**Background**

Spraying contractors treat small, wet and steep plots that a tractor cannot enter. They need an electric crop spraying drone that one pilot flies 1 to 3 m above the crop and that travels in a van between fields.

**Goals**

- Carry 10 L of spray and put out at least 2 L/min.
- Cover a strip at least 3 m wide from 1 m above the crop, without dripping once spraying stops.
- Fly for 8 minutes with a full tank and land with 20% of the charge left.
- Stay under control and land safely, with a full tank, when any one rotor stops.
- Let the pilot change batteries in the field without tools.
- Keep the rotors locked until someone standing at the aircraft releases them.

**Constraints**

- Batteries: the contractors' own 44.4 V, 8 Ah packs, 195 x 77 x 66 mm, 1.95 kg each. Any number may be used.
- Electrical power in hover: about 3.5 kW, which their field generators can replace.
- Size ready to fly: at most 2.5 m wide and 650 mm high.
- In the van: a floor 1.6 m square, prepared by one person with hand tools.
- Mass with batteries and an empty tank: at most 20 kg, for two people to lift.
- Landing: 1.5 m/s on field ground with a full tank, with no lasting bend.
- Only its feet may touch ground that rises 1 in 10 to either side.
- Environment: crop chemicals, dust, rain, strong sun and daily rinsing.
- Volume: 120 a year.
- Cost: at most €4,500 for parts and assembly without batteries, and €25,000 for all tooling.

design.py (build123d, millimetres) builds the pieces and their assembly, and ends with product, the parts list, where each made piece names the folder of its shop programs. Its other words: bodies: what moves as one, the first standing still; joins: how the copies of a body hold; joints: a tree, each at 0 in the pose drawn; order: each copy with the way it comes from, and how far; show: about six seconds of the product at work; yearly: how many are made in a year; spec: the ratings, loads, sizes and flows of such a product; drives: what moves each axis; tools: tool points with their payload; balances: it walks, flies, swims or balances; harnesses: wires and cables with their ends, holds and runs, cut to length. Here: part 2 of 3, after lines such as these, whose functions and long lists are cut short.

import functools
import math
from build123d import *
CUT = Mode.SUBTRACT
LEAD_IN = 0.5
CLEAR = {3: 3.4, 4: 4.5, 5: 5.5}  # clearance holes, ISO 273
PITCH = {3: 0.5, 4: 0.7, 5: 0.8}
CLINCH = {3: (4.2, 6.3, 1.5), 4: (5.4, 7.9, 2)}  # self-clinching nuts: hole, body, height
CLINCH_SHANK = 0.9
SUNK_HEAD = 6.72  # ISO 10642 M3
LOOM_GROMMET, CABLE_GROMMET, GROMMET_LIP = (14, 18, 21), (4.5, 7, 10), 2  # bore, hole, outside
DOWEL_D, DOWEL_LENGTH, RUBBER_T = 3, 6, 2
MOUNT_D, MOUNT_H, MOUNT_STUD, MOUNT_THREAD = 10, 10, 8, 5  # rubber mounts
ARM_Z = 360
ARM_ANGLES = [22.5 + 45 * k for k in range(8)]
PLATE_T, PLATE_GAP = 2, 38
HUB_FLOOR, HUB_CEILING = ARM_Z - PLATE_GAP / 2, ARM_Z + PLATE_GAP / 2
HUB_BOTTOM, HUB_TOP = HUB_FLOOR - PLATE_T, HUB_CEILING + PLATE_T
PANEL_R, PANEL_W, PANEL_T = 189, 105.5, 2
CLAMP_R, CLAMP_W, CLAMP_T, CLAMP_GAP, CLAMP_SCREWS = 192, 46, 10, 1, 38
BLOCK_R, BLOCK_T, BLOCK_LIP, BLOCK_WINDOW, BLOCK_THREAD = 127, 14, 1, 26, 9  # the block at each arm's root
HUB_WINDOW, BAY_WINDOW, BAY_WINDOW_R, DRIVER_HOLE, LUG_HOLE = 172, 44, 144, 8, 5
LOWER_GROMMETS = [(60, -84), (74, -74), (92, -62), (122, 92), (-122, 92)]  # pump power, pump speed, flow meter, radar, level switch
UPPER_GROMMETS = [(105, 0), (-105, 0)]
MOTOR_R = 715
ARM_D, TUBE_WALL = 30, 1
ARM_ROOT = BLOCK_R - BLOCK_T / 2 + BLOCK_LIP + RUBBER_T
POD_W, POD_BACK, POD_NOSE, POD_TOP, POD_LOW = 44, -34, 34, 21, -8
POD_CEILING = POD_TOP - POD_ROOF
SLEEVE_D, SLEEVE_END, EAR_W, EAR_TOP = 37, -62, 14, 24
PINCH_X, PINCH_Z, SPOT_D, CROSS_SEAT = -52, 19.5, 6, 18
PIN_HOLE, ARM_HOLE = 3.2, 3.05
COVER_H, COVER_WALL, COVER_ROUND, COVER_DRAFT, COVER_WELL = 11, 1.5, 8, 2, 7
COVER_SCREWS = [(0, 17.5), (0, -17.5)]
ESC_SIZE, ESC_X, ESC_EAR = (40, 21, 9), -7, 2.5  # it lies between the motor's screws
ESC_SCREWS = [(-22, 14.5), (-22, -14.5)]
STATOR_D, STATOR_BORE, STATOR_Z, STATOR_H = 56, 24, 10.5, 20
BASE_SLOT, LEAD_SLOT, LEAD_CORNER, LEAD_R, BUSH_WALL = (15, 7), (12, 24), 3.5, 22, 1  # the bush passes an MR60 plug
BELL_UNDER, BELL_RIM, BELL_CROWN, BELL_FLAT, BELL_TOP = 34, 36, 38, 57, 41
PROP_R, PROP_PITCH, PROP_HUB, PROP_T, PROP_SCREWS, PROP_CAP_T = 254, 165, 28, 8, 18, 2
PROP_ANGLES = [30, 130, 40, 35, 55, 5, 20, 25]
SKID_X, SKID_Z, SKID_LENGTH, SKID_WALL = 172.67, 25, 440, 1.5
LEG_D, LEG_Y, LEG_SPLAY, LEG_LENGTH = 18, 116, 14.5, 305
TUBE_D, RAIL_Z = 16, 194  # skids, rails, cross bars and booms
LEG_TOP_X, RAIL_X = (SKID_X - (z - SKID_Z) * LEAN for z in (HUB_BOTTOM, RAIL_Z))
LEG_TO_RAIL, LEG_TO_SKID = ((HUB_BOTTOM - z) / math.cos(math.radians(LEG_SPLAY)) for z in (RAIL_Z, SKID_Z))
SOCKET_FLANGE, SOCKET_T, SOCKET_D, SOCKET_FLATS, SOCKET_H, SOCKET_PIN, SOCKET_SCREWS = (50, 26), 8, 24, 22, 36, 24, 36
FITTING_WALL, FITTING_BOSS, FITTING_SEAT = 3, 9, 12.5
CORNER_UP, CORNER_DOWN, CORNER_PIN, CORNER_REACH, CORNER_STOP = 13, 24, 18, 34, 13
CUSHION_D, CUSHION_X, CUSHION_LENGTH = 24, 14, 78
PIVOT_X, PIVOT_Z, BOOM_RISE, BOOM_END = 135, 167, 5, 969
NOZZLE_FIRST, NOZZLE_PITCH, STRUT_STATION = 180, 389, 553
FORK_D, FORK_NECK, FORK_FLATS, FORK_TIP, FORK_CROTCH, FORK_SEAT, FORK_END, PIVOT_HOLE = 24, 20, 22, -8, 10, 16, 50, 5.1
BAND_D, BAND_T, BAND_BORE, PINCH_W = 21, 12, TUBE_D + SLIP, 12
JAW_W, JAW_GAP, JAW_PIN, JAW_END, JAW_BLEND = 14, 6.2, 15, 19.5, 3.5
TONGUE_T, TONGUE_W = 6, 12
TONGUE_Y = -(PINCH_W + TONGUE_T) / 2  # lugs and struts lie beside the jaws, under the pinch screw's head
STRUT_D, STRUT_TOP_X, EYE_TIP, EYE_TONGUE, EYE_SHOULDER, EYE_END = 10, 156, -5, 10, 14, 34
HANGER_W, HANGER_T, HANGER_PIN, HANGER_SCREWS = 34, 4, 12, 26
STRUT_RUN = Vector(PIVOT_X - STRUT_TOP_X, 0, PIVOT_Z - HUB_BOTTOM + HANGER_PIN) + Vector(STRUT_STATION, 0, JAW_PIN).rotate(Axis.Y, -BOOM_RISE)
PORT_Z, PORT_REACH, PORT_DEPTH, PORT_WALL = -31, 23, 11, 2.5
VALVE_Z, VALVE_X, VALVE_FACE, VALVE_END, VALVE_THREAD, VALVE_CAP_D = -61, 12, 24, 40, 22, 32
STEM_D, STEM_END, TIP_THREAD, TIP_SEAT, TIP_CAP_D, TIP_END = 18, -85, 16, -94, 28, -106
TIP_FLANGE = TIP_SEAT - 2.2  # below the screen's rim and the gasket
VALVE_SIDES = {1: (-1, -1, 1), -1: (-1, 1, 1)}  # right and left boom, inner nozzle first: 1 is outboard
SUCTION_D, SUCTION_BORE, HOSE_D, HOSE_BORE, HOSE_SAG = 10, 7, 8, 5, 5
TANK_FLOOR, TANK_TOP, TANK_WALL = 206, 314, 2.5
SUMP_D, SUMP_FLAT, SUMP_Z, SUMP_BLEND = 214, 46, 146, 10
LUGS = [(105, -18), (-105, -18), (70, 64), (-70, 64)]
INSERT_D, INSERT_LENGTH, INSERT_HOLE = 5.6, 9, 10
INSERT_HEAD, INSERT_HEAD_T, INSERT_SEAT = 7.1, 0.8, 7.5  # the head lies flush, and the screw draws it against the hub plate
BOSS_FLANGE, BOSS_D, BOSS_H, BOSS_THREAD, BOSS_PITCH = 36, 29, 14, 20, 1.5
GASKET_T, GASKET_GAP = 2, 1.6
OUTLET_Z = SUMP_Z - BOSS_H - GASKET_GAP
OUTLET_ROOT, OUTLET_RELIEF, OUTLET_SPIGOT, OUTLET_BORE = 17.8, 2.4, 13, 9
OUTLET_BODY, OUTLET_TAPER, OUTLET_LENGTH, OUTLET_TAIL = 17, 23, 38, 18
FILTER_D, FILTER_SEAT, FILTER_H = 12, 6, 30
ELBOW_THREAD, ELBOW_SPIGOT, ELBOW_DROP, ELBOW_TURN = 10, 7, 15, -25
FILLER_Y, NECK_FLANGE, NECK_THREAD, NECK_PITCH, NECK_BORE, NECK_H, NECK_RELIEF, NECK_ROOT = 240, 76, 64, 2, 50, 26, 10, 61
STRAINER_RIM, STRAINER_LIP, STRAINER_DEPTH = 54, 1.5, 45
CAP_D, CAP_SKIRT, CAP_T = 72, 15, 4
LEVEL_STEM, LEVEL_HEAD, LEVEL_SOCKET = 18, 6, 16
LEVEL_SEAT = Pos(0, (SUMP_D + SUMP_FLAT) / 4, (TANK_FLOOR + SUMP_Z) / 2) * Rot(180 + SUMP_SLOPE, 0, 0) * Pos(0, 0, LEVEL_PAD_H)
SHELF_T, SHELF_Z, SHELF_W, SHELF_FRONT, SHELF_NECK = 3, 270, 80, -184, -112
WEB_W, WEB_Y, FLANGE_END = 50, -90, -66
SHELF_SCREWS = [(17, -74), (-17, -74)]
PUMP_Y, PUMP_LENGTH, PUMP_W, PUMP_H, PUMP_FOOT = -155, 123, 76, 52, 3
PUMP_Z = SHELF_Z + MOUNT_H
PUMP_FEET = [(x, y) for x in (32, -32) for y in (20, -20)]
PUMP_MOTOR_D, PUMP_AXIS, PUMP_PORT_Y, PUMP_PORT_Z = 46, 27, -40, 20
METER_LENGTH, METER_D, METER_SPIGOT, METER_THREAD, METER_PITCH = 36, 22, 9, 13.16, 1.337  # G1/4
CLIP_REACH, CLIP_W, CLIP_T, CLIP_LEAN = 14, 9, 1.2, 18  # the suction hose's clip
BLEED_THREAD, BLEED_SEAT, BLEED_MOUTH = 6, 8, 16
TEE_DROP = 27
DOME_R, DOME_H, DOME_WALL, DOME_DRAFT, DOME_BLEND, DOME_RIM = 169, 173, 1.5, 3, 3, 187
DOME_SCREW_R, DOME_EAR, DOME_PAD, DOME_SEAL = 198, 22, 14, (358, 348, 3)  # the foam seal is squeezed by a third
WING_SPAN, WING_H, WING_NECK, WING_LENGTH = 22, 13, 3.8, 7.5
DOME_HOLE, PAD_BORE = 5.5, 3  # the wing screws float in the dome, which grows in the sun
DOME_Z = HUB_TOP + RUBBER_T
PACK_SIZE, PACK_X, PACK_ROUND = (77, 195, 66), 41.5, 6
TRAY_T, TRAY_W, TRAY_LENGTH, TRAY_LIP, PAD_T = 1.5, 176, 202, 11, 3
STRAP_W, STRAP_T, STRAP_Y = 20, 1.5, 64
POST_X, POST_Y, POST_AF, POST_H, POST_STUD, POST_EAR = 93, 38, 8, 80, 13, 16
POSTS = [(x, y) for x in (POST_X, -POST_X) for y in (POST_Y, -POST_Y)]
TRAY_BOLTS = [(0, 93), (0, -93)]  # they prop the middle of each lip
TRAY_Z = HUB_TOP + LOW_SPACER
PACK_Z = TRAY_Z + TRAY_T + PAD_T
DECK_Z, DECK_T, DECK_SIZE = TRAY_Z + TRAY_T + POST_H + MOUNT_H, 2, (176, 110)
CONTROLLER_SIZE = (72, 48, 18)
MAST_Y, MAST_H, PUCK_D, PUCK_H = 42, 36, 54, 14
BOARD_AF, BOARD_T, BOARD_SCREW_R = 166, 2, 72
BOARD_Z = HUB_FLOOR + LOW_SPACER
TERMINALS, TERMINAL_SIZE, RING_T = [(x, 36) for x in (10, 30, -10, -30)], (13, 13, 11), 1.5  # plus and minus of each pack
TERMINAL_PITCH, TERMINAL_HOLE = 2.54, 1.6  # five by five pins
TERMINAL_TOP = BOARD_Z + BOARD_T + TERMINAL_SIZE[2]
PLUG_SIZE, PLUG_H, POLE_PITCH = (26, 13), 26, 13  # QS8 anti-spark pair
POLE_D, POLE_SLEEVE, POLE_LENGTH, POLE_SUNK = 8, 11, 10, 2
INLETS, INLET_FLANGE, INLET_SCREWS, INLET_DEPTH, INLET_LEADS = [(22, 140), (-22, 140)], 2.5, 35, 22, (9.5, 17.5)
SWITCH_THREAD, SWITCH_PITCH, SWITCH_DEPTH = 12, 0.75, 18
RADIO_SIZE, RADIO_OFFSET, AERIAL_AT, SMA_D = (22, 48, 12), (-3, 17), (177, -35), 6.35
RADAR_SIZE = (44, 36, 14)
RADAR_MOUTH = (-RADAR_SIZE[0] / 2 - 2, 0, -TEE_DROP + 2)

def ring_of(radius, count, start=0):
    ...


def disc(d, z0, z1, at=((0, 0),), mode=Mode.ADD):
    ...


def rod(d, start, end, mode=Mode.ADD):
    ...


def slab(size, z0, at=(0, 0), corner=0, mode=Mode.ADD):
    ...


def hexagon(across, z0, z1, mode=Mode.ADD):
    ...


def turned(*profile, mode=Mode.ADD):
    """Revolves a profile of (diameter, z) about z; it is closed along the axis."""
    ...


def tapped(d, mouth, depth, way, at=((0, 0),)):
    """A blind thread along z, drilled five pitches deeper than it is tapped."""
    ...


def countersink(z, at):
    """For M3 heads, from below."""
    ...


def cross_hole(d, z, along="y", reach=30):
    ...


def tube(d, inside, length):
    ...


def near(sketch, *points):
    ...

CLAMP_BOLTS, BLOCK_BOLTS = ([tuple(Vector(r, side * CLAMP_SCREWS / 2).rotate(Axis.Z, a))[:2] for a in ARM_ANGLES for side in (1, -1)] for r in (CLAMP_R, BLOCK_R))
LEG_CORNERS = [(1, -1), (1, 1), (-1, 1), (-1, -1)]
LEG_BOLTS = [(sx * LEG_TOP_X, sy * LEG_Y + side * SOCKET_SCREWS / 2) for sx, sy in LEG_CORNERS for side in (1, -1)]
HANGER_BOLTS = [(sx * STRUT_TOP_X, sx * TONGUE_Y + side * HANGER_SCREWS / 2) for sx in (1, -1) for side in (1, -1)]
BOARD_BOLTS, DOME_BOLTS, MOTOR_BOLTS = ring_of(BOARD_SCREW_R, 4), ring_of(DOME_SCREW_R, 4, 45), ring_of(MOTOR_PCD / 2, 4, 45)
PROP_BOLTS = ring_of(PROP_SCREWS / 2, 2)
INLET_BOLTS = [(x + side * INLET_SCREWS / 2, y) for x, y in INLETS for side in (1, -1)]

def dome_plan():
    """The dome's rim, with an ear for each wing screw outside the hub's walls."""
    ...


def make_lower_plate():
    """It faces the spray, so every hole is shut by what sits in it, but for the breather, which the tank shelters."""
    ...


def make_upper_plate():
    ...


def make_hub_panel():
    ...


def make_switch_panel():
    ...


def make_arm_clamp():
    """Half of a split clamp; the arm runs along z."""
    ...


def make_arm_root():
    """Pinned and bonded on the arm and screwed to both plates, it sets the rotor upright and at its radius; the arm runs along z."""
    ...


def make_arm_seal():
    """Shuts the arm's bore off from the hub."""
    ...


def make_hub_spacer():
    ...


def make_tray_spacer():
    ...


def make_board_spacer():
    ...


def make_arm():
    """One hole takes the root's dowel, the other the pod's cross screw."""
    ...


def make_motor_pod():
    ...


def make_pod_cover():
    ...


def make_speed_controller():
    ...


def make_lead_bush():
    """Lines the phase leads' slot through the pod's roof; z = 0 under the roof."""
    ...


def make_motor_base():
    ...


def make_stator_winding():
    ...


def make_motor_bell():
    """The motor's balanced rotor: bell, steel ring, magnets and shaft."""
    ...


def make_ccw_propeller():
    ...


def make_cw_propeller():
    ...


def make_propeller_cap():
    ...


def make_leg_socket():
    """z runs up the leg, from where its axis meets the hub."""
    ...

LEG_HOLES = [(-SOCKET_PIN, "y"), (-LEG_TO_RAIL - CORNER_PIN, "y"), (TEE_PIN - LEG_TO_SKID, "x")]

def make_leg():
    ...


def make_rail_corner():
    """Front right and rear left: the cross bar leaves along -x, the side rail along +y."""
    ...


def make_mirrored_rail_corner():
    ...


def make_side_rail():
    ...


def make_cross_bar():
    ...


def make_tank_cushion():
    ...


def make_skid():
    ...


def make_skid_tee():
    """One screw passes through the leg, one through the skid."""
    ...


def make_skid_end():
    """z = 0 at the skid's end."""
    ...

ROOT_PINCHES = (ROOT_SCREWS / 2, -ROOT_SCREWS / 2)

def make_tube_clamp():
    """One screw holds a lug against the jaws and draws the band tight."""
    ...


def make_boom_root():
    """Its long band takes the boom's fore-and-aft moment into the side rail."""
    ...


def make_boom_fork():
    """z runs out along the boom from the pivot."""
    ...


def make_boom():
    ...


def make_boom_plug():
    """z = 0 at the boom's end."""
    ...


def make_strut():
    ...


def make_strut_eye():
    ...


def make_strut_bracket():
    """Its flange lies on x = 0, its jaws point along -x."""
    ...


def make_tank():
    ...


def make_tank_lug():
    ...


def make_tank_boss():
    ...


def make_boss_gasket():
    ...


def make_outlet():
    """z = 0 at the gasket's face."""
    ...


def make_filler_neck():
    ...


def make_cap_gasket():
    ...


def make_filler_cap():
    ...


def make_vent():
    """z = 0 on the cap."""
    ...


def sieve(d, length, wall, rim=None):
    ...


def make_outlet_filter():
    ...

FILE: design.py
def make_level_switch():
    """z = 0 at the gasket's face."""
    with BuildPart() as switch:
        turned((1, -LEVEL_STEM - 7), (10, -LEVEL_STEM - 2), (10, -LEVEL_STEM), (BOSS_THREAD, -LEVEL_STEM), (BOSS_THREAD, 0), (BOSS_D, 0), (BOSS_D, 2))  # prism, thread, flange
        hexagon(22, 2, LEVEL_HEAD)
        rod(5, (0, 0, LEVEL_HEAD / 2), (-LEVEL_SOCKET, 0, LEVEL_HEAD / 2))  # M5 connector
    return switch.part


# ---------------------------------------------------------------- pump, fittings, nozzles, hoses

def bent_section(points, thickness):
    """A sheet's section in y and z along its middle line, bent at one thickness inside."""
    with BuildSketch(Plane.YZ) as section:
        with BuildLine():
            FilletPolyline(*points, radius=1.5 * thickness)
        trace(line_width=thickness)
    return section.sketch


SHELF_LINE = [(SHELF_FRONT, SHELF_Z - SHELF_T / 2), (WEB_Y, SHELF_Z - SHELF_T / 2), (WEB_Y, HUB_BOTTOM - SHELF_T / 2), (FLANGE_END, HUB_BOTTOM - SHELF_T / 2)]


def shelf_plan(end):
    with BuildSketch() as plan:
        half = [(SHELF_W / 2, SHELF_FRONT), (SHELF_W / 2, SHELF_NECK - 12), (WEB_W / 2, SHELF_NECK), (WEB_W / 2, end)]
        Polygon(*half, *[(-x, y) for x, y in reversed(half)], align=None)
        fillet(plan.vertices(), 4)
        with Locations(*[(x, PUMP_Y + y) for x, y in PUMP_FEET]):
            Circle(CLEAR[3] / 2, mode=CUT)
        with Locations(*[(x, y + end - FLANGE_END) for x, y in SHELF_SCREWS]):
            Circle(CLEAR[3] / 2, mode=CUT)
        with Locations((0, end)):
            SlotOverall(22, 10, rotation=90, mode=CUT)  # clears the power board's front screw
    return plan.sketch


def make_pump_bracket():
    with BuildPart() as bracket:
        extrude(bent_section(SHELF_LINE, SHELF_T), SHELF_W, both=True)
        extrude(shelf_plan(FLANGE_END), HUB_TOP, mode=Mode.INTERSECT)
        countersink(SHELF_Z - SHELF_T, [(x, PUMP_Y + y) for x, y in PUMP_FEET])  # no head stands out towards the tank
    return bracket.part


def push_ports(centre, ways, hose=HOSE_D, inside=HOSE_BORE, reach=PORT_REACH):
    """Push-in sockets that meet at a centre, with the passages between them."""
    centre = Vector(centre)
    for way in map(Vector, ways):
        rod(hose + 2 * PORT_WALL, centre, centre + way * (reach - 2))
        rod(hose + PORT_WALL, centre, centre + way * reach)  # release collar
    for way in map(Vector, ways):
        rod(hose, centre + way * (reach - PORT_DEPTH), centre + way * reach, CUT)
        rod(inside, centre, centre + way * reach, CUT)


def tongue():
    """The lug by which a tube clamp holds a fitting, and the ledge under the jaws that keeps it from swinging; z = 0 on the tube's axis."""
    slab((TONGUE_W, TONGUE_T, 2 * (JAW_END - JAW_PIN)), -JAW_END, (0, TONGUE_Y))
    slab((TONGUE_W, TONGUE_T + PINCH_W, 4), -JAW_END - 4, (0, -TONGUE_T / 2))
    cross_hole(PIN_HOLE, -JAW_PIN)


def along_shaft(*steps, mode=Mode.ADD):
    for d, y0, y1 in steps:
        rod(d, (0, y0, PUMP_AXIS), (0, y1, PUMP_AXIS), mode)


def make_pump():
    with BuildPart() as pump:
        end = PUMP_LENGTH / 2
        with BuildSketch(Plane.XZ.offset(4)), Locations((0, PUMP_H / 2)):
            RectangleRounded(PUMP_H, PUMP_H, 10)  # crankcase and head
        extrude(amount=end - 10)
        chamfer(pump.edges().group_by(Axis.Y)[0], 2)
        along_shaft((PUMP_MOTOR_D, -4, end), (PUMP_MOTOR_D + 2, end - 14, end - 2), (26, -end, 0))
        for x, z in ring_of(24, 4, 45):
            rod(6, (x, 4 - end, PUMP_H / 2 + z), (x, 8 - end, PUMP_H / 2 + z))  # head screws
        slab((PUMP_W, 52, PUMP_FOOT), 0, corner=5)
        slab((20, 30, 8), 0, (0, 10))
        disc(CLEAR[3], 0, PUMP_FOOT, PUMP_FEET, CUT)
        rod(13, (0, PUMP_PORT_Y, PUMP_PORT_Z + 16), (-PUMP_H / 2 - 6, PUMP_PORT_Y, PUMP_PORT_Z + 16))  # the bypass valve's cap
        for d, x, mode in ((18, 0, Mode.ADD), (METER_THREAD, PUMP_W / 2 - METER_SPIGOT - 2, CUT), (SUCTION_BORE, 0, CUT)):  # inlet
            rod(d, (x, PUMP_PORT_Y, PUMP_PORT_Z), (PUMP_W / 2, PUMP_PORT_Y, PUMP_PORT_Z), mode)
        push_ports((0, PUMP_PORT_Y, PUMP_PORT_Z), [(-1, 0, 0)], reach=PUMP_W / 2)
        along_shaft((34, PUMP_PORT_Y - 6, PUMP_PORT_Y + 6), (30, -26, -8), (27, 0, 42), (6.1, -29, 47), mode=CUT)  # chamber, crankcase, rotor room, bearings
        disc(2, 0, PUMP_AXIS, [(0, -17)], CUT)  # weep hole
    return pump.part


def make_pump_rotor():
    with BuildPart() as rotor:
        along_shaft((6, -28.9, 46.9), (26, 2, 40))
        rod(20, (0, -22, PUMP_AXIS + 1.5), (0, -12, PUMP_AXIS + 1.5))  # eccentric
    return rotor.part


def make_flow_meter():
    """It screws into the pump's inlet."""
    with BuildPart() as meter:
        face = -METER_LENGTH / 2
        rod(METER_D, (0, -8, 0), (0, 12, 0))
        rod(METER_THREAD, (face - METER_SPIGOT, 0, 0), (0, 0, 0))
        with BuildSketch(Plane.YZ.offset(face)):
            RegularPolygon(17 / 2, 6, major_radius=False)
        extrude(amount=6)
        push_ports((0, 0, 0), [(1, 0, 0)], SUCTION_D, SUCTION_BORE, METER_LENGTH / 2)
        rod(SUCTION_BORE, (face - METER_SPIGOT, 0, 0), (0, 0, 0), CUT)
        rod(12, (0, -5, 0), (0, 5, 0), CUT)  # turbine chamber
    return meter.part


CLIP_EYE = (-CLIP_REACH, -SUCTION_D / 2 - CLIP_T)


def make_hose_clip():
    """A P-clip; its screw runs along y and the hose along z."""
    with BuildPart() as clip:
        disc(SUCTION_D + 2 * CLIP_T, -CLIP_W / 2, CLIP_W / 2, [CLIP_EYE])
        slab((CLIP_REACH + CLIP_W / 2, 2 * CLIP_T, CLIP_W), -CLIP_W / 2, ((CLIP_W / 2 - CLIP_REACH) / 2, -CLIP_T))
        fillet(clip.edges().filter_by(Axis.Y).group_by(Axis.X)[-1], 3)
        disc(SUCTION_D, -CLIP_W, CLIP_W, [CLIP_EYE], CUT)
        cross_hole(CLEAR[3], 0)
    return clip.part


def make_elbow():
    with BuildPart() as elbow:
        turned((12, -ELBOW_DROP - 9), (17, -ELBOW_DROP - 6), (17, -5), (ELBOW_THREAD, -5), (ELBOW_THREAD, ELBOW_SPIGOT))
        hexagon(15, -5, 0)
        push_ports((0, 0, -ELBOW_DROP), [(1, 0, 0)], SUCTION_D, SUCTION_BORE)
        disc(SUCTION_BORE + 0.2, -ELBOW_DROP - 4, ELBOW_SPIGOT, mode=CUT)
    return elbow.part


def make_hose_tee():
    with BuildPart() as tee:
        tongue()
        slab((14, 14, 14), -TEE_DROP - 7)
        push_ports((0, 0, -TEE_DROP), [(1, 0, 0), (-1, 0, 0), (0, 1, 0)])
        drain = -BLEED_SEAT - 2
        rod(11, (0, -5, -TEE_DROP), (0, -BLEED_MOUTH, -TEE_DROP))
        disc(5, -TEE_DROP - 11, -TEE_DROP, [(0, drain)])
        for d, y in ((2.5, 0), (BLEED_THREAD, -BLEED_SEAT)):
            rod(d, (0, y, -TEE_DROP), (0, -BLEED_MOUTH, -TEE_DROP), CUT)
        disc(2, -TEE_DROP - 11, -TEE_DROP, [(0, drain)], CUT)
    return tee.part


def make_bleed_screw():
    """Opened a turn, it lets the air out while a dry pump primes; z = 0 on its seat."""
    with BuildPart() as screw:
        knob = BLEED_MOUTH - BLEED_SEAT + 1
        turned((4, 0), (4, 3), (BLEED_THREAD, 3), (BLEED_THREAD, knob), (13, knob), (13, knob + 7), (11, knob + 8))
        disc(2, knob, knob + 8, ring_of(7, 12), CUT)
    return screw.part


def on_valve(d, x0, x1, mode=Mode.ADD):
    rod(d, (x0, 0, VALVE_Z), (x1, 0, VALVE_Z), mode)


def nozzle_body(ports):
    """Liquid runs down to the ring chamber, under the lifted diaphragm, and through the seat to the tip."""
    with BuildPart() as body:
        turned((TIP_THREAD, TIP_SEAT), (TIP_THREAD, STEM_END), (STEM_D, STEM_END), (STEM_D, PORT_Z - 13), (27, PORT_Z - 7), (27, PORT_Z + 7), (16, PORT_Z + 11))
        tongue()
        on_valve(STEM_D - 1, 0, VALVE_X)
        on_valve(VALVE_THREAD, VALVE_X, VALVE_FACE)
        push_ports((0, 0, PORT_Z), ports)
        disc(4, VALVE_Z + 3.5, PORT_Z + 1, mode=CUT)
        rod(3, (0, 0, VALVE_Z + 5.5), (VALVE_FACE, 0, VALVE_Z + 5.5), CUT)
        on_valve(16, VALVE_FACE - 5, VALVE_FACE, CUT)
        on_valve(7, VALVE_FACE - 5, VALVE_FACE - 1.5)  # seat
        on_valve(3.5, 0, VALVE_FACE, CUT)
        disc(4, TIP_SEAT, VALVE_Z + 2, mode=CUT)
        disc(11, TIP_SEAT, TIP_SEAT + 20, mode=CUT)
    return body.part


def make_valve_cap():
    with BuildPart() as cap:
        on_valve(VALVE_CAP_D, VALVE_X, VALVE_END)
        fillet(cap.edges().sort_by(Axis.X)[-1], 10)
        chamfer(cap.edges().sort_by(Axis.X)[0], 3.5)
        for y, z in ring_of(VALVE_CAP_D / 2 + 1, 10, 18):
            rod(4, (VALVE_X, y, VALVE_Z + z), (VALVE_END, y, VALVE_Z + z), CUT)  # grip flutes
        on_valve(VALVE_THREAD, VALVE_X, VALVE_FACE + 0.8, CUT)
        on_valve(14, VALVE_X, VALVE_FACE + 4, CUT)
        on_valve(9, VALVE_X, VALVE_END - 3, CUT)
        on_valve(1.5, VALVE_X, VALVE_END, CUT)  # breather
    return cap.part


def make_valve_diaphragm():
    with BuildPart() as diaphragm:
        on_valve(VALVE_THREAD - 1, VALVE_FACE, VALVE_FACE + 1)
        on_valve(9, VALVE_FACE, VALVE_FACE + 3)
    return diaphragm.part


def make_nozzle_tip():
    """110 degree flat fan, size 01; z = 0 on its flange."""
    with BuildPart() as tip:
        end = TIP_END - TIP_FLANGE
        turned((7, end), (10, end + 2), (10, -2), (15, -2), (15, 0))
        disc(4, end + 3, 0, mode=CUT)
        disc(1, end, 0, mode=CUT)
        slab((12, 1.4, 2), end, mode=CUT)
    return tip.part


def make_tip_cap():
    with BuildPart() as cap:
        turned((15, TIP_FLANGE - 6), (TIP_CAP_D - 4, TIP_FLANGE - 1), (TIP_CAP_D, TIP_SEAT + 3), (TIP_CAP_D, STEM_END - 3), (TIP_CAP_D - 6, STEM_END - 0.5))
        disc(5, TIP_END, STEM_END, ring_of(TIP_CAP_D / 2 + 1, 8, 22.5), CUT)  # grip flutes
        disc(TIP_THREAD, TIP_FLANGE - 2, STEM_END, mode=CUT)
        disc(10.2, TIP_END, STEM_END, mode=CUT)
    return cap.part


def hose(start, out, through, end, into, d=HOSE_D, inside=HOSE_BORE):
    """A hose from one port's mouth to another's, pushed home in both; where it passes a plane, it runs square to it."""
    start, out, end, into = map(Vector, (start, out, end, into))
    points = [start + out, *(p.origin if isinstance(p, Plane) else Vector(p) for p in through), end - into]
    ways = [out, *(((b - a).normalized() + (c - b).normalized()).normalized() for a, b, c in zip(points, points[1:], points[2:])), into]
    ways[1:-1] = [p.z_dir if isinstance(p, Plane) else free for p, free in zip(through, ways[1:])]
    with BuildLine() as path:
        Line(start - out * PORT_DEPTH, points[0])
        for a, b, p, q in zip(points, points[1:], ways, ways[1:]):  # two tangent arcs from point to point
            ahead = (b - a).dot(p + q)
            reach = (b - a).length ** 2 / (ahead + math.sqrt(ahead ** 2 + 2 * (1 - p.dot(q)) * (b - a).length ** 2))
            middle = (a + b + (p - q) * reach) / 2
            TangentArc(middle, b, tangent=TangentArc(a, middle, tangent=p) % 1)
        Line(points[-1], end + into * PORT_DEPTH)
    mouth, tail = Plane(start - out * PORT_DEPTH, z_dir=out), Plane(end + into * PORT_DEPTH, z_dir=into)
    with BuildPart() as piece:
        walls = [face for size in (d, inside) for face in Shell.sweep(Wire.make_circle(size / 2, mouth), path.wire()).faces()]
        cuts = [Face(Wire.make_circle(d / 2, plane), [Wire.make_circle(inside / 2, plane)]) for plane in (mouth, tail)]
        add(Solid(Shell(walls + cuts)))
    return piece.part


def make_suction_hose():
    out = Vector(1, 0, 0).rotate(Axis.Z, ELBOW_TURN)
    return hose(Vector(0, 0, OUTLET_Z - OUTLET_LENGTH - ELBOW_DROP) + out * PORT_REACH, out, [(76, -50, 92), (101, -104, 129), Plane(HOSE_CLIP * Pos(*CLIP_EYE)), (120, -172, 262)],
                (PUMP_W / 2 + METER_LENGTH, PUMP_Y + PUMP_PORT_Y, PUMP_Z + PUMP_PORT_Z), (-1, 0, 0), SUCTION_D, SUCTION_BORE)


def make_delivery_hose():
    return hose((-PUMP_W / 2, PUMP_Y + PUMP_PORT_Y, PUMP_Z + PUMP_PORT_Z), (-1, 0, 0), [(-98, -190, 282), (-120, -178, 244), (-104, -155, 200), (-62, -126, 173)],
                (-PORT_REACH, -LEG_Y, RAIL_Z - TEE_DROP), (1, 0, 0))


def feed_hose(side, out, through):
    port = Plane(on_boom(side, NOZZLE_FIRST - PORT_REACH) * Pos(0, 0, PORT_Z))
    return hose(Vector(0, -LEG_Y, RAIL_Z - TEE_DROP) + Vector(out) * PORT_REACH, out, through, port.origin, port.x_dir)


def make_boom_hose():
    return hose((PORT_REACH, 0, 0), (1, 0, 0), [(NOZZLE_PITCH / 2, 0, -HOSE_SAG)], (NOZZLE_PITCH - PORT_REACH, 0, 0), (1, 0, 0))


# ---------------------------------------------------------------- dome, batteries, electronics

def dome_form(inset=0, rim=DOME_RIM):
    """A sphere that runs out in a drafted skirt, standing on a base: the dome's outside, or with an inset its inside."""
    radius, centre, floor, slope = DOME_R - inset, DOME_H - DOME_R, DOME_WALL - inset, math.radians(DOME_DRAFT)
    skirt = Vector(radius * math.cos(slope), centre + radius * math.sin(slope))
    foot = (skirt.X + (skirt.Y - floor) * math.tan(slope), floor)
    with BuildPart() as form:
        with BuildSketch(Plane.XZ) as section:
            with BuildLine():
                Polyline((0, centre + radius), (0, -10), (rim, -10), (rim, floor), foot, skirt)
                RadiusArc(skirt, (0, centre + radius), -radius)
            make_face()
            fillet(near(section, foot), DOME_BLEND + inset)
        revolve(axis=Axis.Z)
    return form.part


def make_dome():
    with BuildPart() as dome:
        add(dome_form(rim=DOME_SCREW_R + DOME_EAR))
        add(dome_form(DOME_WALL, DOME_SCREW_R + 2 * DOME_EAR), mode=CUT)
        extrude(dome_plan(), 2 * DOME_H, both=True, mode=Mode.INTERSECT)
        disc(DOME_HOLE, 0, 2 * DOME_WALL, DOME_BOLTS, CUT)
    return dome.part


def make_dome_pad():
    """It sits on a wing screw's neck under the dome's ear, and keeps the screw in the dome."""
    return tube(DOME_PAD, PAD_BORE, RUBBER_T)


TRAY_LINE = [(-TRAY_LENGTH / 2, TRAY_LIP), (-TRAY_LENGTH / 2, TRAY_T / 2), (TRAY_LENGTH / 2, TRAY_T / 2), (TRAY_LENGTH / 2, TRAY_LIP)]


def eared_plan(width, length, hole):
    """A plate with an ear for each of the four posts."""
    with BuildSketch() as plan:
        RectangleRounded(width, length, 3)
        with GridLocations(0, 2 * POST_Y, 1, 2):
            SlotCenterToCenter(2 * POST_X, POST_EAR)
        with Locations(*POSTS):
            Circle(hole / 2, mode=CUT)
    return plan.sketch


def tray_plan(length):
    with BuildSketch() as plan:
        add(eared_plan(TRAY_W, length, CLEAR[4]))
        with GridLocations(0, 2 * STRAP_Y, 1, 2):  # strap slots between and beside the packs
            RectangleRounded(2 * PACK_X - PACK_SIZE[0] + 1, STRAP_W + 3, 1, mode=CUT)
            with GridLocations(2 * PACK_X + PACK_SIZE[0] + 2, 0, 2, 1):
                RectangleRounded(3, STRAP_W + 3, 1, mode=CUT)
        with GridLocations(2 * PACK_X, 0, 2, 1):
            RectangleRounded(56, 44, 8, mode=CUT)
        with Locations(*TRAY_BOLTS):
            Circle(CLEAR[4] / 2, mode=CUT)
        with Locations(*LUGS[2:]):
            Circle(DRIVER_HOLE / 2, mode=CUT)  # a key reaches the tank's rear screws
    return plan.sketch


def make_battery_tray():
    with BuildPart() as tray:
        extrude(bent_section(TRAY_LINE, TRAY_T), TRAY_W, both=True)
        extrude(tray_plan(2 * TRAY_LENGTH), TRAY_LIP, mode=Mode.INTERSECT)
        fillet(tray.edges().filter_by(Axis.Y).group_by(Axis.Z)[-1], 3)
    return tray.part


def make_battery_pad():
    with BuildPart() as pad:
        slab((PACK_SIZE[0] - 4, PACK_SIZE[1] - 10, PAD_T), 0, corner=5)
        disc(DRIVER_HOLE, 0, PAD_T, [(x - math.copysign(PACK_X, x), y) for x, y in LUGS[2:]], CUT)
    return pad.part


def make_battery():
    with BuildPart() as pack:
        slab(PACK_SIZE, 0)
        fillet(pack.edges(), PACK_ROUND)
    return pack.part


def make_battery_strap():
    with BuildPart() as strap:
        with BuildSketch(Plane.XZ) as loop:
            Rectangle(PACK_SIZE[0], TRAY_T + PAD_T + PACK_SIZE[2], align=(Align.CENTER, Align.MIN))
            inside = fillet(loop.vertices().group_by(Axis.Y)[-1], PACK_ROUND)
            offset(amount=STRAP_T)
            add(inside, mode=CUT)
        extrude(amount=STRAP_W / 2, both=True)
    return strap.part


STUD_PROFILE = [(3, -POST_STUD), (4, LEAD_IN - POST_STUD), (4, 0)]  # M4


def make_deck_post():
    with BuildPart() as post:
        hexagon(POST_AF, 0, POST_H)
        turned(*STUD_PROFILE)
        tapped(3, POST_H, MOUNT_STUD + 1, -1)
    return post.part


def make_deck():
    with BuildPart() as deck:
        with BuildSketch():
            add(eared_plan(*DECK_SIZE, CLEAR[3]))
            with GridLocations(116, 64, 2, 2):
                RectangleRounded(32, 24, 6, mode=CUT)
        extrude(amount=DECK_T)
        disc(CLEAR[3], 0, DECK_T, [(0, MAST_Y)], CUT)
    return deck.part


# The flight controller's JST GH sockets: end (+x or -x), y, pins
CONTROLLER_PORTS = {"motors": (1, -8, 10), "power": (1, 10, 6), "sensors": (-1, -11, 11), "backup": (-1, 4, 2), "satellite": (-1, 15, 4)}


def gh_socket(pins, mouth, out):
    with Locations(Plane(mouth, (0, 0, 1), out)):
        Box(4.6, 1.25 * pins + 1.7, 6.4, mode=CUT)


def case(size, z0=0, at=(0, 0)):
    with BuildPart() as piece:
        slab(size, z0, at, 3)
        chamfer(piece.edges().group_by(Axis.Z)[-1], 1)
    return piece.part


def make_flight_controller():
    with BuildPart() as unit:
        add(case(CONTROLLER_SIZE))
        for end, y, pins in CONTROLLER_PORTS.values():
            gh_socket(pins, (end * CONTROLLER_SIZE[0] / 2, y, CONTROLLER_SIZE[2] / 2), (end, 0, 0))
    return unit.part


def make_satellite_unit():
    with BuildPart() as unit:
        turned((22, 0), (22, 3), (9, 7), (9, MAST_H - 4), (20, MAST_H), (PUCK_D, MAST_H), (PUCK_D, MAST_H + PUCK_H))
        fillet(unit.edges().sort_by(Axis.Z)[-1], 6)
        disc(3, 0, 6, mode=CUT)
    return unit.part


RADIO_MOUTH = (RADIO_OFFSET[0] - RADIO_SIZE[0] / 2, RADIO_OFFSET[1], RADIO_SIZE[2] / 2 + 1)


def radio(pins):
    """Its SMA jack is at the origin and passes down through the plate."""
    with BuildPart() as unit:
        add(case(RADIO_SIZE, at=RADIO_OFFSET))
        disc(SMA_D, -PLATE_T - 6, 0)
        gh_socket(pins, RADIO_MOUTH, (-1, 0, 0))
    return unit.part


def aerial(d, length, lean):
    with BuildPart() as piece:
        disc(9, -10, 0)
        with Locations(Pos(0, 0, -10) * Rot(0, -lean, 0)):
            Sphere(4.2)
            disc(d, 10 - length, 0)
        fillet(piece.edges().sort_by(Axis.Z)[0], d / 3)
        disc(SMA_D, -7, 0, mode=CUT)
    return piece.part


def make_radar():
    with BuildPart() as unit:
        add(case(RADAR_SIZE, -TEE_DROP - RADAR_SIZE[2] / 2))
        rod(5, (0, *RADAR_MOUTH[1:]), RADAR_MOUTH)  # M5 connector
        tongue()
    return unit.part


def make_battery_socket():
    """Each pin stands sunk in a well of its own, as the other pack makes it live; the leads are potted in the rear shell."""
    with BuildPart() as socket:
        slab((INLET_SCREWS + 8, PLUG_SIZE[1] + 3, INLET_FLANGE), 0, corner=4)
        slab((*PLUG_SIZE, INLET_DEPTH), -INLET_DEPTH, corner=4)
        floor = INLET_FLANGE - POLE_LENGTH - LEAD_IN
        disc(POLE_SLEEVE, floor, INLET_FLANGE, ring_of(POLE_PITCH / 2, 2), CUT)
        disc(POLE_D, floor, INLET_FLANGE - POLE_SUNK, ring_of(POLE_PITCH / 2, 2))
        disc(CLEAR[3], 0, INLET_FLANGE, ring_of(INLET_SCREWS / 2, 2), CUT)
    return socket.part


def make_battery_plug():
    """The pack's side is always live, so its contacts lie inside insulating sleeves."""
    with BuildPart() as plug:
        slab((*PLUG_SIZE, PLUG_H), 0, corner=4)
        chamfer(plug.edges().group_by(Axis.Z)[-1], 1)
        disc(POLE_SLEEVE, -POLE_LENGTH, 0, ring_of(POLE_PITCH / 2, 2))
        disc(POLE_D, -POLE_LENGTH, 0, ring_of(POLE_PITCH / 2, 2), CUT)
    return plug.part


def make_board_terminal():
    with BuildPart() as terminal:
        slab(TERMINAL_SIZE, 0, corner=1)
        disc(5, 2, TERMINAL_SIZE[2], mode=CUT)
    return terminal.part


def make_safety_switch():
    """z = 0 on the panel's outside."""
    with BuildPart() as switch:
        turned((SWITCH_THREAD - 2, -SWITCH_DEPTH), (SWITCH_THREAD - 2, -10), (SWITCH_THREAD, -10), (SWITCH_THREAD, 0), (16, 0), (16, 1), (14, 2), (9, 2), (9, 3))
    return switch.part


def make_switch_nut():
    with BuildPart() as nut:
        hexagon(15, 0, 3)
        disc(SWITCH_THREAD, 0, 3, mode=CUT)
    return nut.part


def make_power_board():
    with BuildPart() as board:
        with BuildSketch():
            RegularPolygon(BOARD_AF / 2, 8, major_radius=False)
        extrude(amount=BOARD_T)
        disc(PIN_HOLE, 0, BOARD_T, BOARD_BOLTS, CUT)
        with Locations(*TERMINALS), GridLocations(TERMINAL_PITCH, TERMINAL_PITCH, 5, 5):
            disc(TERMINAL_HOLE, 0, BOARD_T, mode=CUT)
    return board.part


# ---------------------------------------------------------------- standard parts

def cap_screw(d, length):
    head, key = {3: (5.5, 2.5), 4: (7, 3), 5: (8.5, 4)}[d]
    with BuildPart() as screw:
        turned((0.77 * d, -length), (d, 0.12 * d - length), (d, 0), (head, 0), (head, 0.9 * d), (head - 0.18 * d, d))
        hexagon(key, 0.45 * d, d, CUT)
    return screw.part


def button_screw(d, length):
    with BuildPart() as screw:
        turned((0.77 * d, -length), (d, 0.12 * d - length), (d, 0), (1.9 * d, 0), (1.9 * d, 0.08 * d), (1.73 * d, 0.22 * d), (1.3 * d, 0.42 * d), (0.8 * d, 0.55 * d))
        hexagon({3: 2, 4: 2.5, 5: 3}[d], 0.2 * d, d, CUT)
    return screw.part


def sunk_screw(length):
    with BuildPart() as screw:
        turned((2.4, -length), (3, 0.3 - length), (3, (3 - SUNK_HEAD) / 2), (SUNK_HEAD, 0))
        hexagon(2, -1.3, 0, CUT)
    return screw.part


def make_dowel():
    with BuildPart() as pin:
        disc(DOWEL_D, 0, DOWEL_LENGTH)
        chamfer(pin.edges().filter_by(GeomType.CIRCLE), 0.3)
    return pin.part


def make_thumb_screw():
    with BuildPart() as screw:
        turned((3.2, -WING_LENGTH), (4, 0.4 - WING_LENGTH), (4, -WING_NECK), (2.8, -WING_NECK), (2.8, 0), (11, 0), (11, 1.5), (8, 2.5), (6, 7))
        with BuildSketch(Plane.YZ) as wings:
            half = [(3, 1), (WING_SPAN / 2, 5), (WING_SPAN / 2, WING_H), (5, WING_H), (1.5, 6)]
            Polygon(*half, *[(-y, z) for y, z in reversed(half)], align=None)
            fillet(wings.vertices().filter_by(lambda v: abs(v.X) > 4), 2.5)
        extrude(amount=1, both=True)
    return screw.part


def locknut(d):
    across, body, top = {3: (5.5, 2.4, 4), 5: (8, 4.7, 6.2)}[d]
    with BuildPart() as nut:
        hexagon(across, 0, body)
        turned((0.95 * across, body), (0.8 * across, top))
        disc(d, 0, top, mode=CUT)
    return nut.part


def clinch_nut(d):
    hole, body, height = CLINCH[d]
    with BuildPart() as nut:
        turned((hole, -CLINCH_SHANK), (hole, 0), (body, 0), (body, height))
        disc(d, -CLINCH_SHANK, height, mode=CUT)
    return nut.part


def make_insert():
    with BuildPart() as insert:
        disc(INSERT_D, -INSERT_LENGTH, 0)
        disc(INSERT_HEAD, -INSERT_HEAD_T, 0)
        disc(4, -INSERT_LENGTH, 0, mode=CUT)
    return insert.part


def grommet(inside, hole, d):
    with BuildPart() as piece:
        turned((d - 2, -GROMMET_LIP), (d, 0), (hole, 0), (hole, PLATE_T), (d, PLATE_T), (d - 2, PLATE_T + GROMMET_LIP))
        disc(inside, -GROMMET_LIP, PLATE_T + GROMMET_LIP, mode=CUT)
    return piece.part


def make_rubber_mount():
    with BuildPart() as mount:
        turned((3, -MOUNT_STUD), (3, 0), (MOUNT_D, 0), (MOUNT_D, 2), (MOUNT_D - 2, MOUNT_H / 2), (MOUNT_D, MOUNT_H - 2), (MOUNT_D, MOUNT_H))
        disc(3, MOUNT_H - MOUNT_THREAD, MOUNT_H, mode=CUT)
    return mount.part


# ---------------------------------------------------------------- places

FLIP = Rot(180, 0, 0)
Z_TO_X, Z_TO_Y, Z_TO_FRONT = Rot(0, 90, 0), Rot(-90, 0, 0), Rot(90, 0, 0)
SIDES = (1, -1)


def half_turn(side):
    return Rot(0, 0, 0 if side > 0 else 180)


def on_boom(side, station=0):
    return half_turn(side) * Pos(PIVOT_X, 0, PIVOT_Z) * Rot(0, -BOOM_RISE, 0) * Pos(station, 0, 0)


PANELS = [Rot(0, 0, 45 * k) * Pos(0, PANEL_R - PANEL_T / 2, ARM_Z) * Z_TO_Y for k in range(8)]  # the rear one first
ARMS = [Rot(0, 0, a) * Pos(0, 0, ARM_Z) for a in ARM_ANGLES]
PODS = [arm * Pos(MOTOR_R, 0, 0) for arm in ARMS]
MOTORS = [pod * Pos(0, 0, POD_TOP) for pod in PODS]
ROTORS = [motor * Rot(0, 0, blades - a) for motor, blades, a in zip(MOTORS, PROP_ANGLES, ARM_ANGLES)]
LEGS = [half_turn(sx) * Pos(LEG_TOP_X, sx * sy * LEG_Y, HUB_BOTTOM) * Rot(0, -LEG_SPLAY, 0) for sx, sy in LEG_CORNERS]

OUTWARD = [Z_TO_Y if sx * sy > 0 else Z_TO_FRONT for sx, sy in LEG_CORNERS]
LEG_PINS = ([(leg * Pos(0, 0, LEG_HOLES[0][0]) * out, SOCKET_FLATS / 2) for leg, out in zip(LEGS, OUTWARD)]
            + [(leg * Pos(0, 0, LEG_HOLES[1][0]) * out, FITTING_SEAT) for leg, out in zip(LEGS, OUTWARD)]
            + [(leg * Pos(0, 0, z) * Z_TO_X, FITTING_SEAT) for z in (LEG_HOLES[2][0], -LEG_TO_SKID) for leg in LEGS])
BARS = [Pos(0, -LEG_Y, RAIL_Z), Pos(0, LEG_Y, RAIL_Z) * half_turn(-1)]
STATIONS = [on_boom(side, NOZZLE_FIRST + k * NOZZLE_PITCH) for k in range(3) for side in SIDES]
NOZZLES = [on_boom(side, NOZZLE_FIRST + k * NOZZLE_PITCH) * half_turn(VALVE_SIDES[side][k]) for k in range(3) for side in SIDES]
BANDS = [place * Rot(0, -90, 0) for place in NOZZLES + BARS] + [on_boom(side, STRUT_STATION) * Z_TO_X for side in SIDES]
ROOTS = [half_turn(side) * Pos(RAIL_X, 0, RAIL_Z) * Z_TO_FRONT for side in SIDES]
HANGERS = [half_turn(side) * Pos(STRUT_TOP_X, TONGUE_Y, HUB_BOTTOM) * Rot(0, -90, 0) for side in SIDES]
STRUTS = [half_turn(side) * Pos(STRUT_TOP_X, TONGUE_Y, HUB_BOTTOM - HANGER_PIN) * Rot(0, STRUT_RUN.get_angle(Vector(0, 0, 1)), 0) for side in SIDES]
BOSSES = [Pos(0, 0, SUMP_Z) * FLIP, LEVEL_SEAT]
FILLER, PUMP = Pos(0, FILLER_Y, TANK_TOP + NECK_H), Pos(0, PUMP_Y, PUMP_Z)
PUMP_INLET = PUMP * Pos(PUMP_W / 2, PUMP_PORT_Y, PUMP_PORT_Z)
METER = PUMP_INLET * Pos(METER_LENGTH / 2, 0, 0)
CLIP_PIN = 4  # of the legs' cross screws, the front right corner's also holds the hose clip
HOSE_CLIP = Pos((LEG_PINS[CLIP_PIN][0] * Pos(0, 0, FITTING_SEAT)).position) * Rot(0, CLIP_LEAN, 0)
RADIOS = [half_turn(side) * Pos(*AERIAL_AT, HUB_FLOOR) for side in SIDES]
DECK_TOP = Pos(0, 0, DECK_Z + DECK_T)
SQUEEZE = (GASKET_T - GASKET_GAP) / 2


def at(places, piece, then=Location()):
    return [place * then * piece for place in places]


def level(points, z):
    return [Pos(x, y, z) for x, y in points]


if __name__ == "__main__":
    assembly = Compound(children=[
        Pos(0, 0, HUB_BOTTOM) * make_lower_plate(),  # Lower plate-1
        Pos(0, 0, HUB_CEILING) * make_upper_plate(),  # Upper plate-1
        *at(PANELS[1:], make_hub_panel()),  # Hub panel
        PANELS[0] * make_switch_panel(),  # Switch panel-1
        PANELS[0] * Pos(0, 0, PANEL_T) * make_safety_switch(),  # Safety switch-1
        PANELS[0] * FLIP * make_switch_nut(),  # Switch nut-1
        *at([arm * Pos(CLAMP_R - CLAMP_T / 2, 0, 0) * Rot(half, 0, 0) for half in (180, 0) for arm in ARMS], make_arm_clamp(), Plane.YZ.location),  # Arm clamp
        *at([arm * Pos(r, 0, z) for r, z in ((BLOCK_R, PLATE_GAP / 2 - DOWEL_LENGTH), (CLAMP_R, -ARM_D / 2 - LEAD_IN - DOWEL_LENGTH)) for arm in ARMS], make_dowel()),  # Dowel
        *at(level(CLAMP_BOLTS, HUB_TOP), cap_screw(3, 50)),  # Clamp screw
        *at(level(CLAMP_BOLTS, HUB_BOTTOM), locknut(3), FLIP),  # Clamp nut
        *at(level(LEG_BOLTS, HUB_FLOOR), make_hub_spacer()),  # Hub spacer
        *at(level(SHELF_SCREWS, HUB_FLOOR) + [p * FLIP for p in level(BOARD_BOLTS, HUB_BOTTOM) + level(INLET_BOLTS, HUB_CEILING)], clinch_nut(3)),  # Clinch nut
        *at(level(POSTS + TRAY_BOLTS, HUB_CEILING), clinch_nut(4), FLIP),  # Post nut
        *at(level(DOME_BOLTS, HUB_CEILING), clinch_nut(4), FLIP),  # Dome nut
        *at(level(UPPER_GROMMETS, HUB_CEILING), grommet(*LOOM_GROMMET)),  # Grommet
        *at(level(LOWER_GROMMETS, HUB_BOTTOM), grommet(*CABLE_GROMMET)),  # Cable grommet

        *at(ARMS, make_arm(), Pos(ARM_ROOT, 0, 0) * Z_TO_X),  # Arm
        *at(ARMS, make_arm_root(), Pos(BLOCK_R, 0, 0) * Plane.YZ.location),  # Arm root
        *at(ARMS, make_arm_seal(), Pos(ARM_ROOT - RUBBER_T, 0, 0) * Plane.YZ.location),  # Arm seal
        *at([p * FLIP for p in level(BLOCK_BOLTS, HUB_BOTTOM)] + level(BLOCK_BOLTS, HUB_TOP), cap_screw(3, 10)),  # Arm root screw
        *at(PODS, make_motor_pod()),  # Motor pod
        *at(PODS, cap_screw(3, 16), Pos(PINCH_X, EAR_W / 2, PINCH_Z) * Z_TO_Y),  # Pod pinch screw
        *at(PODS, button_screw(3, 5), Pos(PINCH_X, CROSS_SEAT, 0) * Z_TO_Y),  # Pod cross screw
        *at(PODS, make_pod_cover(), Pos(0, 0, POD_LOW)),  # Pod cover
        *at([pod * p for pod in PODS for p in level(COVER_SCREWS, POD_LOW - COVER_WALL)], button_screw(3, 8), FLIP),  # Cover screw
        *at(PODS, make_speed_controller()),  # Speed controller
        *at([pod * p for pod in PODS for p in level(ESC_SCREWS, POD_CEILING - ESC_EAR)], button_screw(3, 6), FLIP),  # Controller screw
        *at([pod * p for pod in PODS for p in level(MOTOR_BOLTS, POD_CEILING)], sunk_screw(8), FLIP),  # Motor screw
        *at(MOTORS, make_motor_base()),  # Motor base
        *at(PODS, make_lead_bush(), Pos(LEAD_R, 0, POD_CEILING)),  # Lead bush
        *at(MOTORS, make_stator_winding(), Pos(0, 0, STATOR_Z)),  # Stator winding
        *at(ROTORS, make_motor_bell()),  # Motor bell
        *at(ROTORS[0::2], make_ccw_propeller(), Pos(0, 0, BELL_TOP)),  # CCW propeller
        *at(ROTORS[1::2], make_cw_propeller(), Pos(0, 0, BELL_TOP)),  # CW propeller
        *at(ROTORS, make_propeller_cap(), Pos(0, 0, BELL_TOP + PROP_T)),  # Propeller cap
        *at([rotor * p for rotor in ROTORS for p in level(PROP_BOLTS, BELL_TOP + PROP_T + PROP_CAP_T)], button_screw(3, 16)),  # Propeller screw

        *at(LEGS, make_leg_socket()),  # Leg socket
        *at(level(LEG_BOLTS, HUB_TOP), cap_screw(4, 50)),  # Leg socket screw
        *at(LEGS, make_leg()),  # Leg
        *at([pin * Pos(0, 0, seat) for k, (pin, seat) in enumerate(LEG_PINS) if k != CLIP_PIN], button_screw(3, 30)),  # Leg screw
        HOSE_CLIP * make_hose_clip(),  # Hose clip-1
        HOSE_CLIP * Pos(0, -2 * CLIP_T, 0) * Z_TO_FRONT * button_screw(3, 35),  # Clip screw-1
        *at([pin * Pos(0, 0, -seat) for pin, seat in LEG_PINS], locknut(3), FLIP),  # Leg nut
        *at(map(half_turn, SIDES), make_rail_corner(), Pos(RAIL_X, -LEG_Y, RAIL_Z)),  # Rail corner
        *at(map(half_turn, SIDES), make_mirrored_rail_corner(), Pos(RAIL_X, LEG_Y, RAIL_Z)),  # Mirrored rail corner
        *at(map(half_turn, SIDES), make_side_rail(), Pos(RAIL_X, CORNER_STOP - LEG_Y, RAIL_Z) * Z_TO_Y),  # Side rail
        *at(BARS, make_cross_bar(), Pos(CORNER_STOP - RAIL_X, 0, 0) * Z_TO_X),  # Cross bar
        *at([bar * half_turn(side) for bar in BARS for side in SIDES], make_tank_cushion(), Pos(CUSHION_X, 0, 0) * Z_TO_X),  # Tank cushion
        *at(LEGS, make_skid_tee(), Pos(0, 0, -LEG_TO_SKID)),  # Skid tee
        *at(map(half_turn, SIDES), make_skid(), Pos(SKID_X, -SKID_LENGTH / 2, SKID_Z) * Rot(0, -LEG_SPLAY, 0) * Z_TO_Y),  # Skid
        *at([Pos(sx * SKID_X, sy * SKID_LENGTH / 2, SKID_Z) * half_turn(sy) for sx, sy in LEG_CORNERS], make_skid_end(), Z_TO_Y),  # Skid end

        *at(ROOTS, make_boom_root()),  # Boom root
        *at(map(on_boom, SIDES), make_boom_fork(), Z_TO_X),  # Boom fork
        *at(map(on_boom, SIDES), cap_screw(5, 30), Pos(0, -FORK_FLATS / 2, 0) * Z_TO_FRONT),  # Pivot screw
        *at(map(on_boom, SIDES), locknut(5), Pos(0, FORK_FLATS / 2, 0) * Z_TO_Y),  # Pivot nut
        *at(map(on_boom, SIDES), make_boom(), Pos(FORK_SEAT, 0, 0) * Z_TO_X),  # Boom
        *at(map(on_boom, SIDES), make_boom_plug(), Pos(BOOM_END, 0, 0) * Z_TO_X),  # Boom plug
        *at(BANDS, make_tube_clamp()),  # Tube clamp
        *at(BANDS, cap_screw(3, 18), Pos(-JAW_PIN, TONGUE_Y - TONGUE_T / 2, 0) * Z_TO_FRONT),  # Jaw screw
        *at([root * Pos(-JAW_PIN, -PINCH_W / 2, z) for root in ROOTS for z in ROOT_PINCHES], cap_screw(3, 12), Z_TO_FRONT),  # Boom root screw
        *at(HANGERS, cap_screw(3, 14), Pos(-HANGER_PIN, -JAW_W / 2, 0) * Z_TO_FRONT),  # Strut screw
        *at(HANGERS, make_strut_bracket()),  # Strut bracket
        *at(level(HANGER_BOLTS, HUB_FLOOR), button_screw(3, 6)),  # Strut bracket screw
        *at(STRUTS, make_strut(), Pos(0, 0, EYE_SHOULDER)),  # Strut
        *at([strut * end for strut in STRUTS for end in (Location(), Pos(0, 0, STRUT_RUN.length) * FLIP)], make_strut_eye()),  # Strut eye
        *at(NOZZLES[:4], nozzle_body([(1, 0, 0), (-1, 0, 0)])),  # Nozzle body
        *at(NOZZLES[4:], nozzle_body([(-1, 0, 0)])),  # End nozzle body
        *at(NOZZLES, make_valve_diaphragm()),  # Valve diaphragm
        *at(NOZZLES, tube(8, 6.6, VALVE_END - VALVE_FACE - 6), Pos(VALVE_FACE + 3, 0, VALVE_Z) * Z_TO_X),  # Valve spring
        *at(NOZZLES, make_valve_cap()),  # Valve cap
        *at(NOZZLES, sieve(9, 18, 0.8, (15, 1)), Pos(0, 0, TIP_SEAT - 1)),  # Nozzle screen
        *at(NOZZLES, tube(15, 8, 1.5), Pos(0, 0, TIP_FLANGE - 0.15)),  # Nozzle gasket
        *at(NOZZLES, make_nozzle_tip(), Pos(0, 0, TIP_FLANGE)),  # Nozzle tip
        *at(NOZZLES, make_tip_cap()),  # Tip cap

        Location() * make_tank(),  # Tank-1
        *at(level(LUGS, TANK_TOP), make_tank_lug()),  # Tank lug
        *at(level(LUGS, HUB_BOTTOM), make_insert()),  # Lug insert
        *at(level(LUGS, HUB_FLOOR), button_screw(4, 10)),  # Lug screw
        *at(BOSSES, make_tank_boss()),  # Tank boss
        *at(BOSSES, make_boss_gasket(), Pos(0, 0, BOSS_H - SQUEEZE)),  # Boss gasket
        Pos(0, 0, OUTLET_Z) * make_outlet(),  # Outlet-1
        Pos(0, 0, OUTLET_Z + OUTLET_SPIGOT - FILTER_SEAT) * make_outlet_filter(),  # Outlet filter-1
        Pos(0, 0, OUTLET_Z - OUTLET_LENGTH) * Rot(0, 0, ELBOW_TURN) * make_elbow(),  # Elbow-1
        BOSSES[1] * Pos(0, 0, BOSS_H + GASKET_GAP) * make_level_switch(),  # Level switch-1
        FILLER * Pos(0, 0, -NECK_H) * make_filler_neck(),  # Filler neck-1
        FILLER * FLIP * sieve(NECK_BORE - 1, STRAINER_DEPTH, 1, (STRAINER_RIM - 0.4, STRAINER_LIP)),  # Filler strainer-1
        FILLER * Pos(0, 0, -SQUEEZE) * make_cap_gasket(),  # Cap gasket-1
        FILLER * Pos(0, 0, GASKET_GAP) * make_filler_cap(),  # Filler cap-1
        FILLER * Pos(0, 0, GASKET_GAP + CAP_T) * make_vent(),  # Vent-1
        Location() * make_pump_bracket(),  # Pump bracket-1
        *at(level(SHELF_SCREWS, HUB_BOTTOM - SHELF_T), button_screw(3, 8), FLIP),  # Pump bracket screw
        *at([PUMP * p * FLIP for p in level(PUMP_FEET, 0)] + level(POSTS, DECK_Z - MOUNT_H), make_rubber_mount()),  # Rubber mount
        *at([PUMP * p for p in level(PUMP_FEET, -MOUNT_H - SHELF_T)], sunk_screw(6), FLIP),  # Shelf screw
        *at(level(POSTS, DECK_Z + DECK_T) + [Pos(0, MAST_Y, DECK_Z) * FLIP], button_screw(3, 6)),  # Mount screw
        *at([PUMP * p for p in level(PUMP_FEET, PUMP_FOOT)], locknut(3)),  # Pump nut
        PUMP * make_pump(),  # Pump-1
        PUMP * make_pump_rotor(),  # Pump rotor-1
        METER * make_flow_meter(),  # Flow meter-1
        BARS[0] * make_hose_tee(),  # Hose tee-1
        BARS[0] * Pos(0, -BLEED_SEAT, -TEE_DROP) * Z_TO_FRONT * make_bleed_screw(),  # Bleed screw-1
        Location() * make_suction_hose(),  # Suction hose-1
        Location() * make_delivery_hose(),  # Delivery hose-1
        Location() * feed_hose(1, (1, 0, 0), [(70, -104, 170), (112, -62, 162), (155, -24, 146), (220, -4, 142)]),  # Right feed hose-1
        Location() * feed_hose(-1, (0, 1, 0), [(-28, -54, 158), (-95, -48, 151), (-140, -30, 156), (-184, -17, 171), (-240, -5, 153)]),  # Left feed hose-1
        *at(STATIONS[:4], make_boom_hose(), Pos(0, 0, PORT_Z)),  # Boom hose

        Pos(0, 0, BOARD_Z) * make_power_board(),  # Power board-1
        *at(level(BOARD_BOLTS, HUB_FLOOR), make_board_spacer()),  # Board spacer
        *at(level(BOARD_BOLTS, BOARD_Z + BOARD_T), button_screw(3, 12)),  # Board screw
        *at(level(INLETS, HUB_TOP), make_battery_socket()),  # Battery socket
        *at(level(INLET_BOLTS, HUB_TOP + INLET_FLANGE), button_screw(3, 8)),  # Battery socket screw
        *at(level(INLETS, HUB_TOP + INLET_FLANGE), make_battery_plug()),  # Battery plug
        *at(level(TERMINALS, BOARD_Z + BOARD_T), make_board_terminal()),  # Board terminal
        *at(level(TERMINALS, TERMINAL_TOP + RING_T), button_screw(5, 8)),  # Terminal screw
        RADIOS[0] * radio(4),  # Telemetry radio-1
        RADIOS[0] * Pos(0, 0, -PLATE_T) * aerial(7, 43, 0),  # Telemetry aerial-1
        RADIOS[1] * radio(3),  # Receiver-1
        RADIOS[1] * Pos(0, 0, -PLATE_T) * aerial(4, 45, 15),  # Receiver aerial-1
        BARS[1] * make_radar(),  # Height radar-1
        *at(level(POSTS + TRAY_BOLTS, HUB_TOP), make_tray_spacer()),  # Tray spacer
        Pos(0, 0, TRAY_Z) * make_battery_tray(),  # Battery tray-1
        *at(level(TRAY_BOLTS, TRAY_Z + TRAY_T), button_screw(4, 12)),  # Tray screw
        *at(level(ring_of(PACK_X, 2), TRAY_Z + TRAY_T), make_battery_pad()),  # Battery pad
        *at(level(ring_of(PACK_X, 2), PACK_Z), make_battery()),  # Battery
        *at([Pos(sx * PACK_X, sy * STRAP_Y, TRAY_Z) for sx, sy in LEG_CORNERS], make_battery_strap()),  # Battery strap
        *at(level(POSTS, TRAY_Z + TRAY_T), make_deck_post()),  # Deck post
        Pos(0, 0, DECK_Z) * make_deck(),  # Deck-1
        DECK_TOP * make_flight_controller(),  # Flight controller-1
        DECK_TOP * Pos(0, MAST_Y, 0) * make_satellite_unit(),  # Satellite unit-1
        Pos(0, 0, HUB_TOP) * tube(*DOME_SEAL),  # Dome seal-1
        *at(level(DOME_BOLTS, HUB_TOP), make_dome_pad()),  # Dome pad
        Pos(0, 0, DOME_Z) * make_dome(),  # Dome-1
        *at(PolarLocations(DOME_SCREW_R, 4, 45), make_thumb_screw(), Pos(0, 0, DOME_Z + DOME_WALL)),  # Thumb screw
    ])


# ---------------------------------------------------------------- pieces

ALUMINIUM, STRONG_ALUMINIUM, SHEET_ALUMINIUM, LAMINATE = "aluminium 6061-T6", "aluminium 7075-T6", "aluminium 5052-H32", "phenolic laminate"
BLACK, BRIGHT, BLACK_PLASTIC, NATURAL, AMBER = "#1b1c1f anodised", "anodised aluminium", "black plastic", "#efece2 plastic", "#dccf9f plastic"


def thread(d, start, end, pitch=None, male=False):
    start, end = ((0, 0, p) if isinstance(p, (int, float)) else p for p in (start, end))
    return {"male": male, "d": d, "pitch": pitch or PITCH[d], "from": start, "to": end}


def made(name, material, finish, *threads, **more):
    return {name: {"folder": name.lower().replace(" ", "_"), "material": material, "finish": finish, **({"threads": threads} if threads else {}), **more}}


def bought(name, sold_as, material, finish, grams=None, *threads, **more):
    return {name: {"bought": sold_as, "material": material, "finish": finish, **({"grams": grams} if grams else {}), **({"threads": threads} if threads else {}), **more}}


def stainless(sold_as, *names):
    return {name: {"bought": sold_as, "material": "stainless steel 304", "finish": "stainless steel"} for name in names}


def carbon_tube(name, d, grams, ends="cut to length"):
    return bought(name, f"roll-wrapped carbon tube {d} x {d - 2 * TUBE_WALL}, {ends}", "carbon fibre", "#1b1c1f plastic", grams)


def cut_hose(d, inside, *names):
    return {name: {"bought": f"PU hose {d} x {inside}, cut for the {name.lower()}", "material": "TPU", "finish": "#ece4c4 plastic", "flexible": True, "tube": d} for name in names}


MOTOR_UNIT = "brushless outrunner motor 5620, 170 rpm/V, 44.4 V 900 W (1400 W for a minute), balanced, sealed bearings, varnished winding"
TEE_SET = "push-in tee 8 mm with bleed screw and mounting lug"
NOZZLE_SET = "spray nozzle with anti-drip check valve, 110-01 flat fan tip, 0.39 L/min at 3 bar"
PUMP_UNIT = "brushless pump motor with diaphragm head, 4 bar bypass valve and driver, 44.4 V 60 W, 3.5 bar, IP67"
CONNECTOR = "QS8-S anti-spark connector, 110 A 500 V"
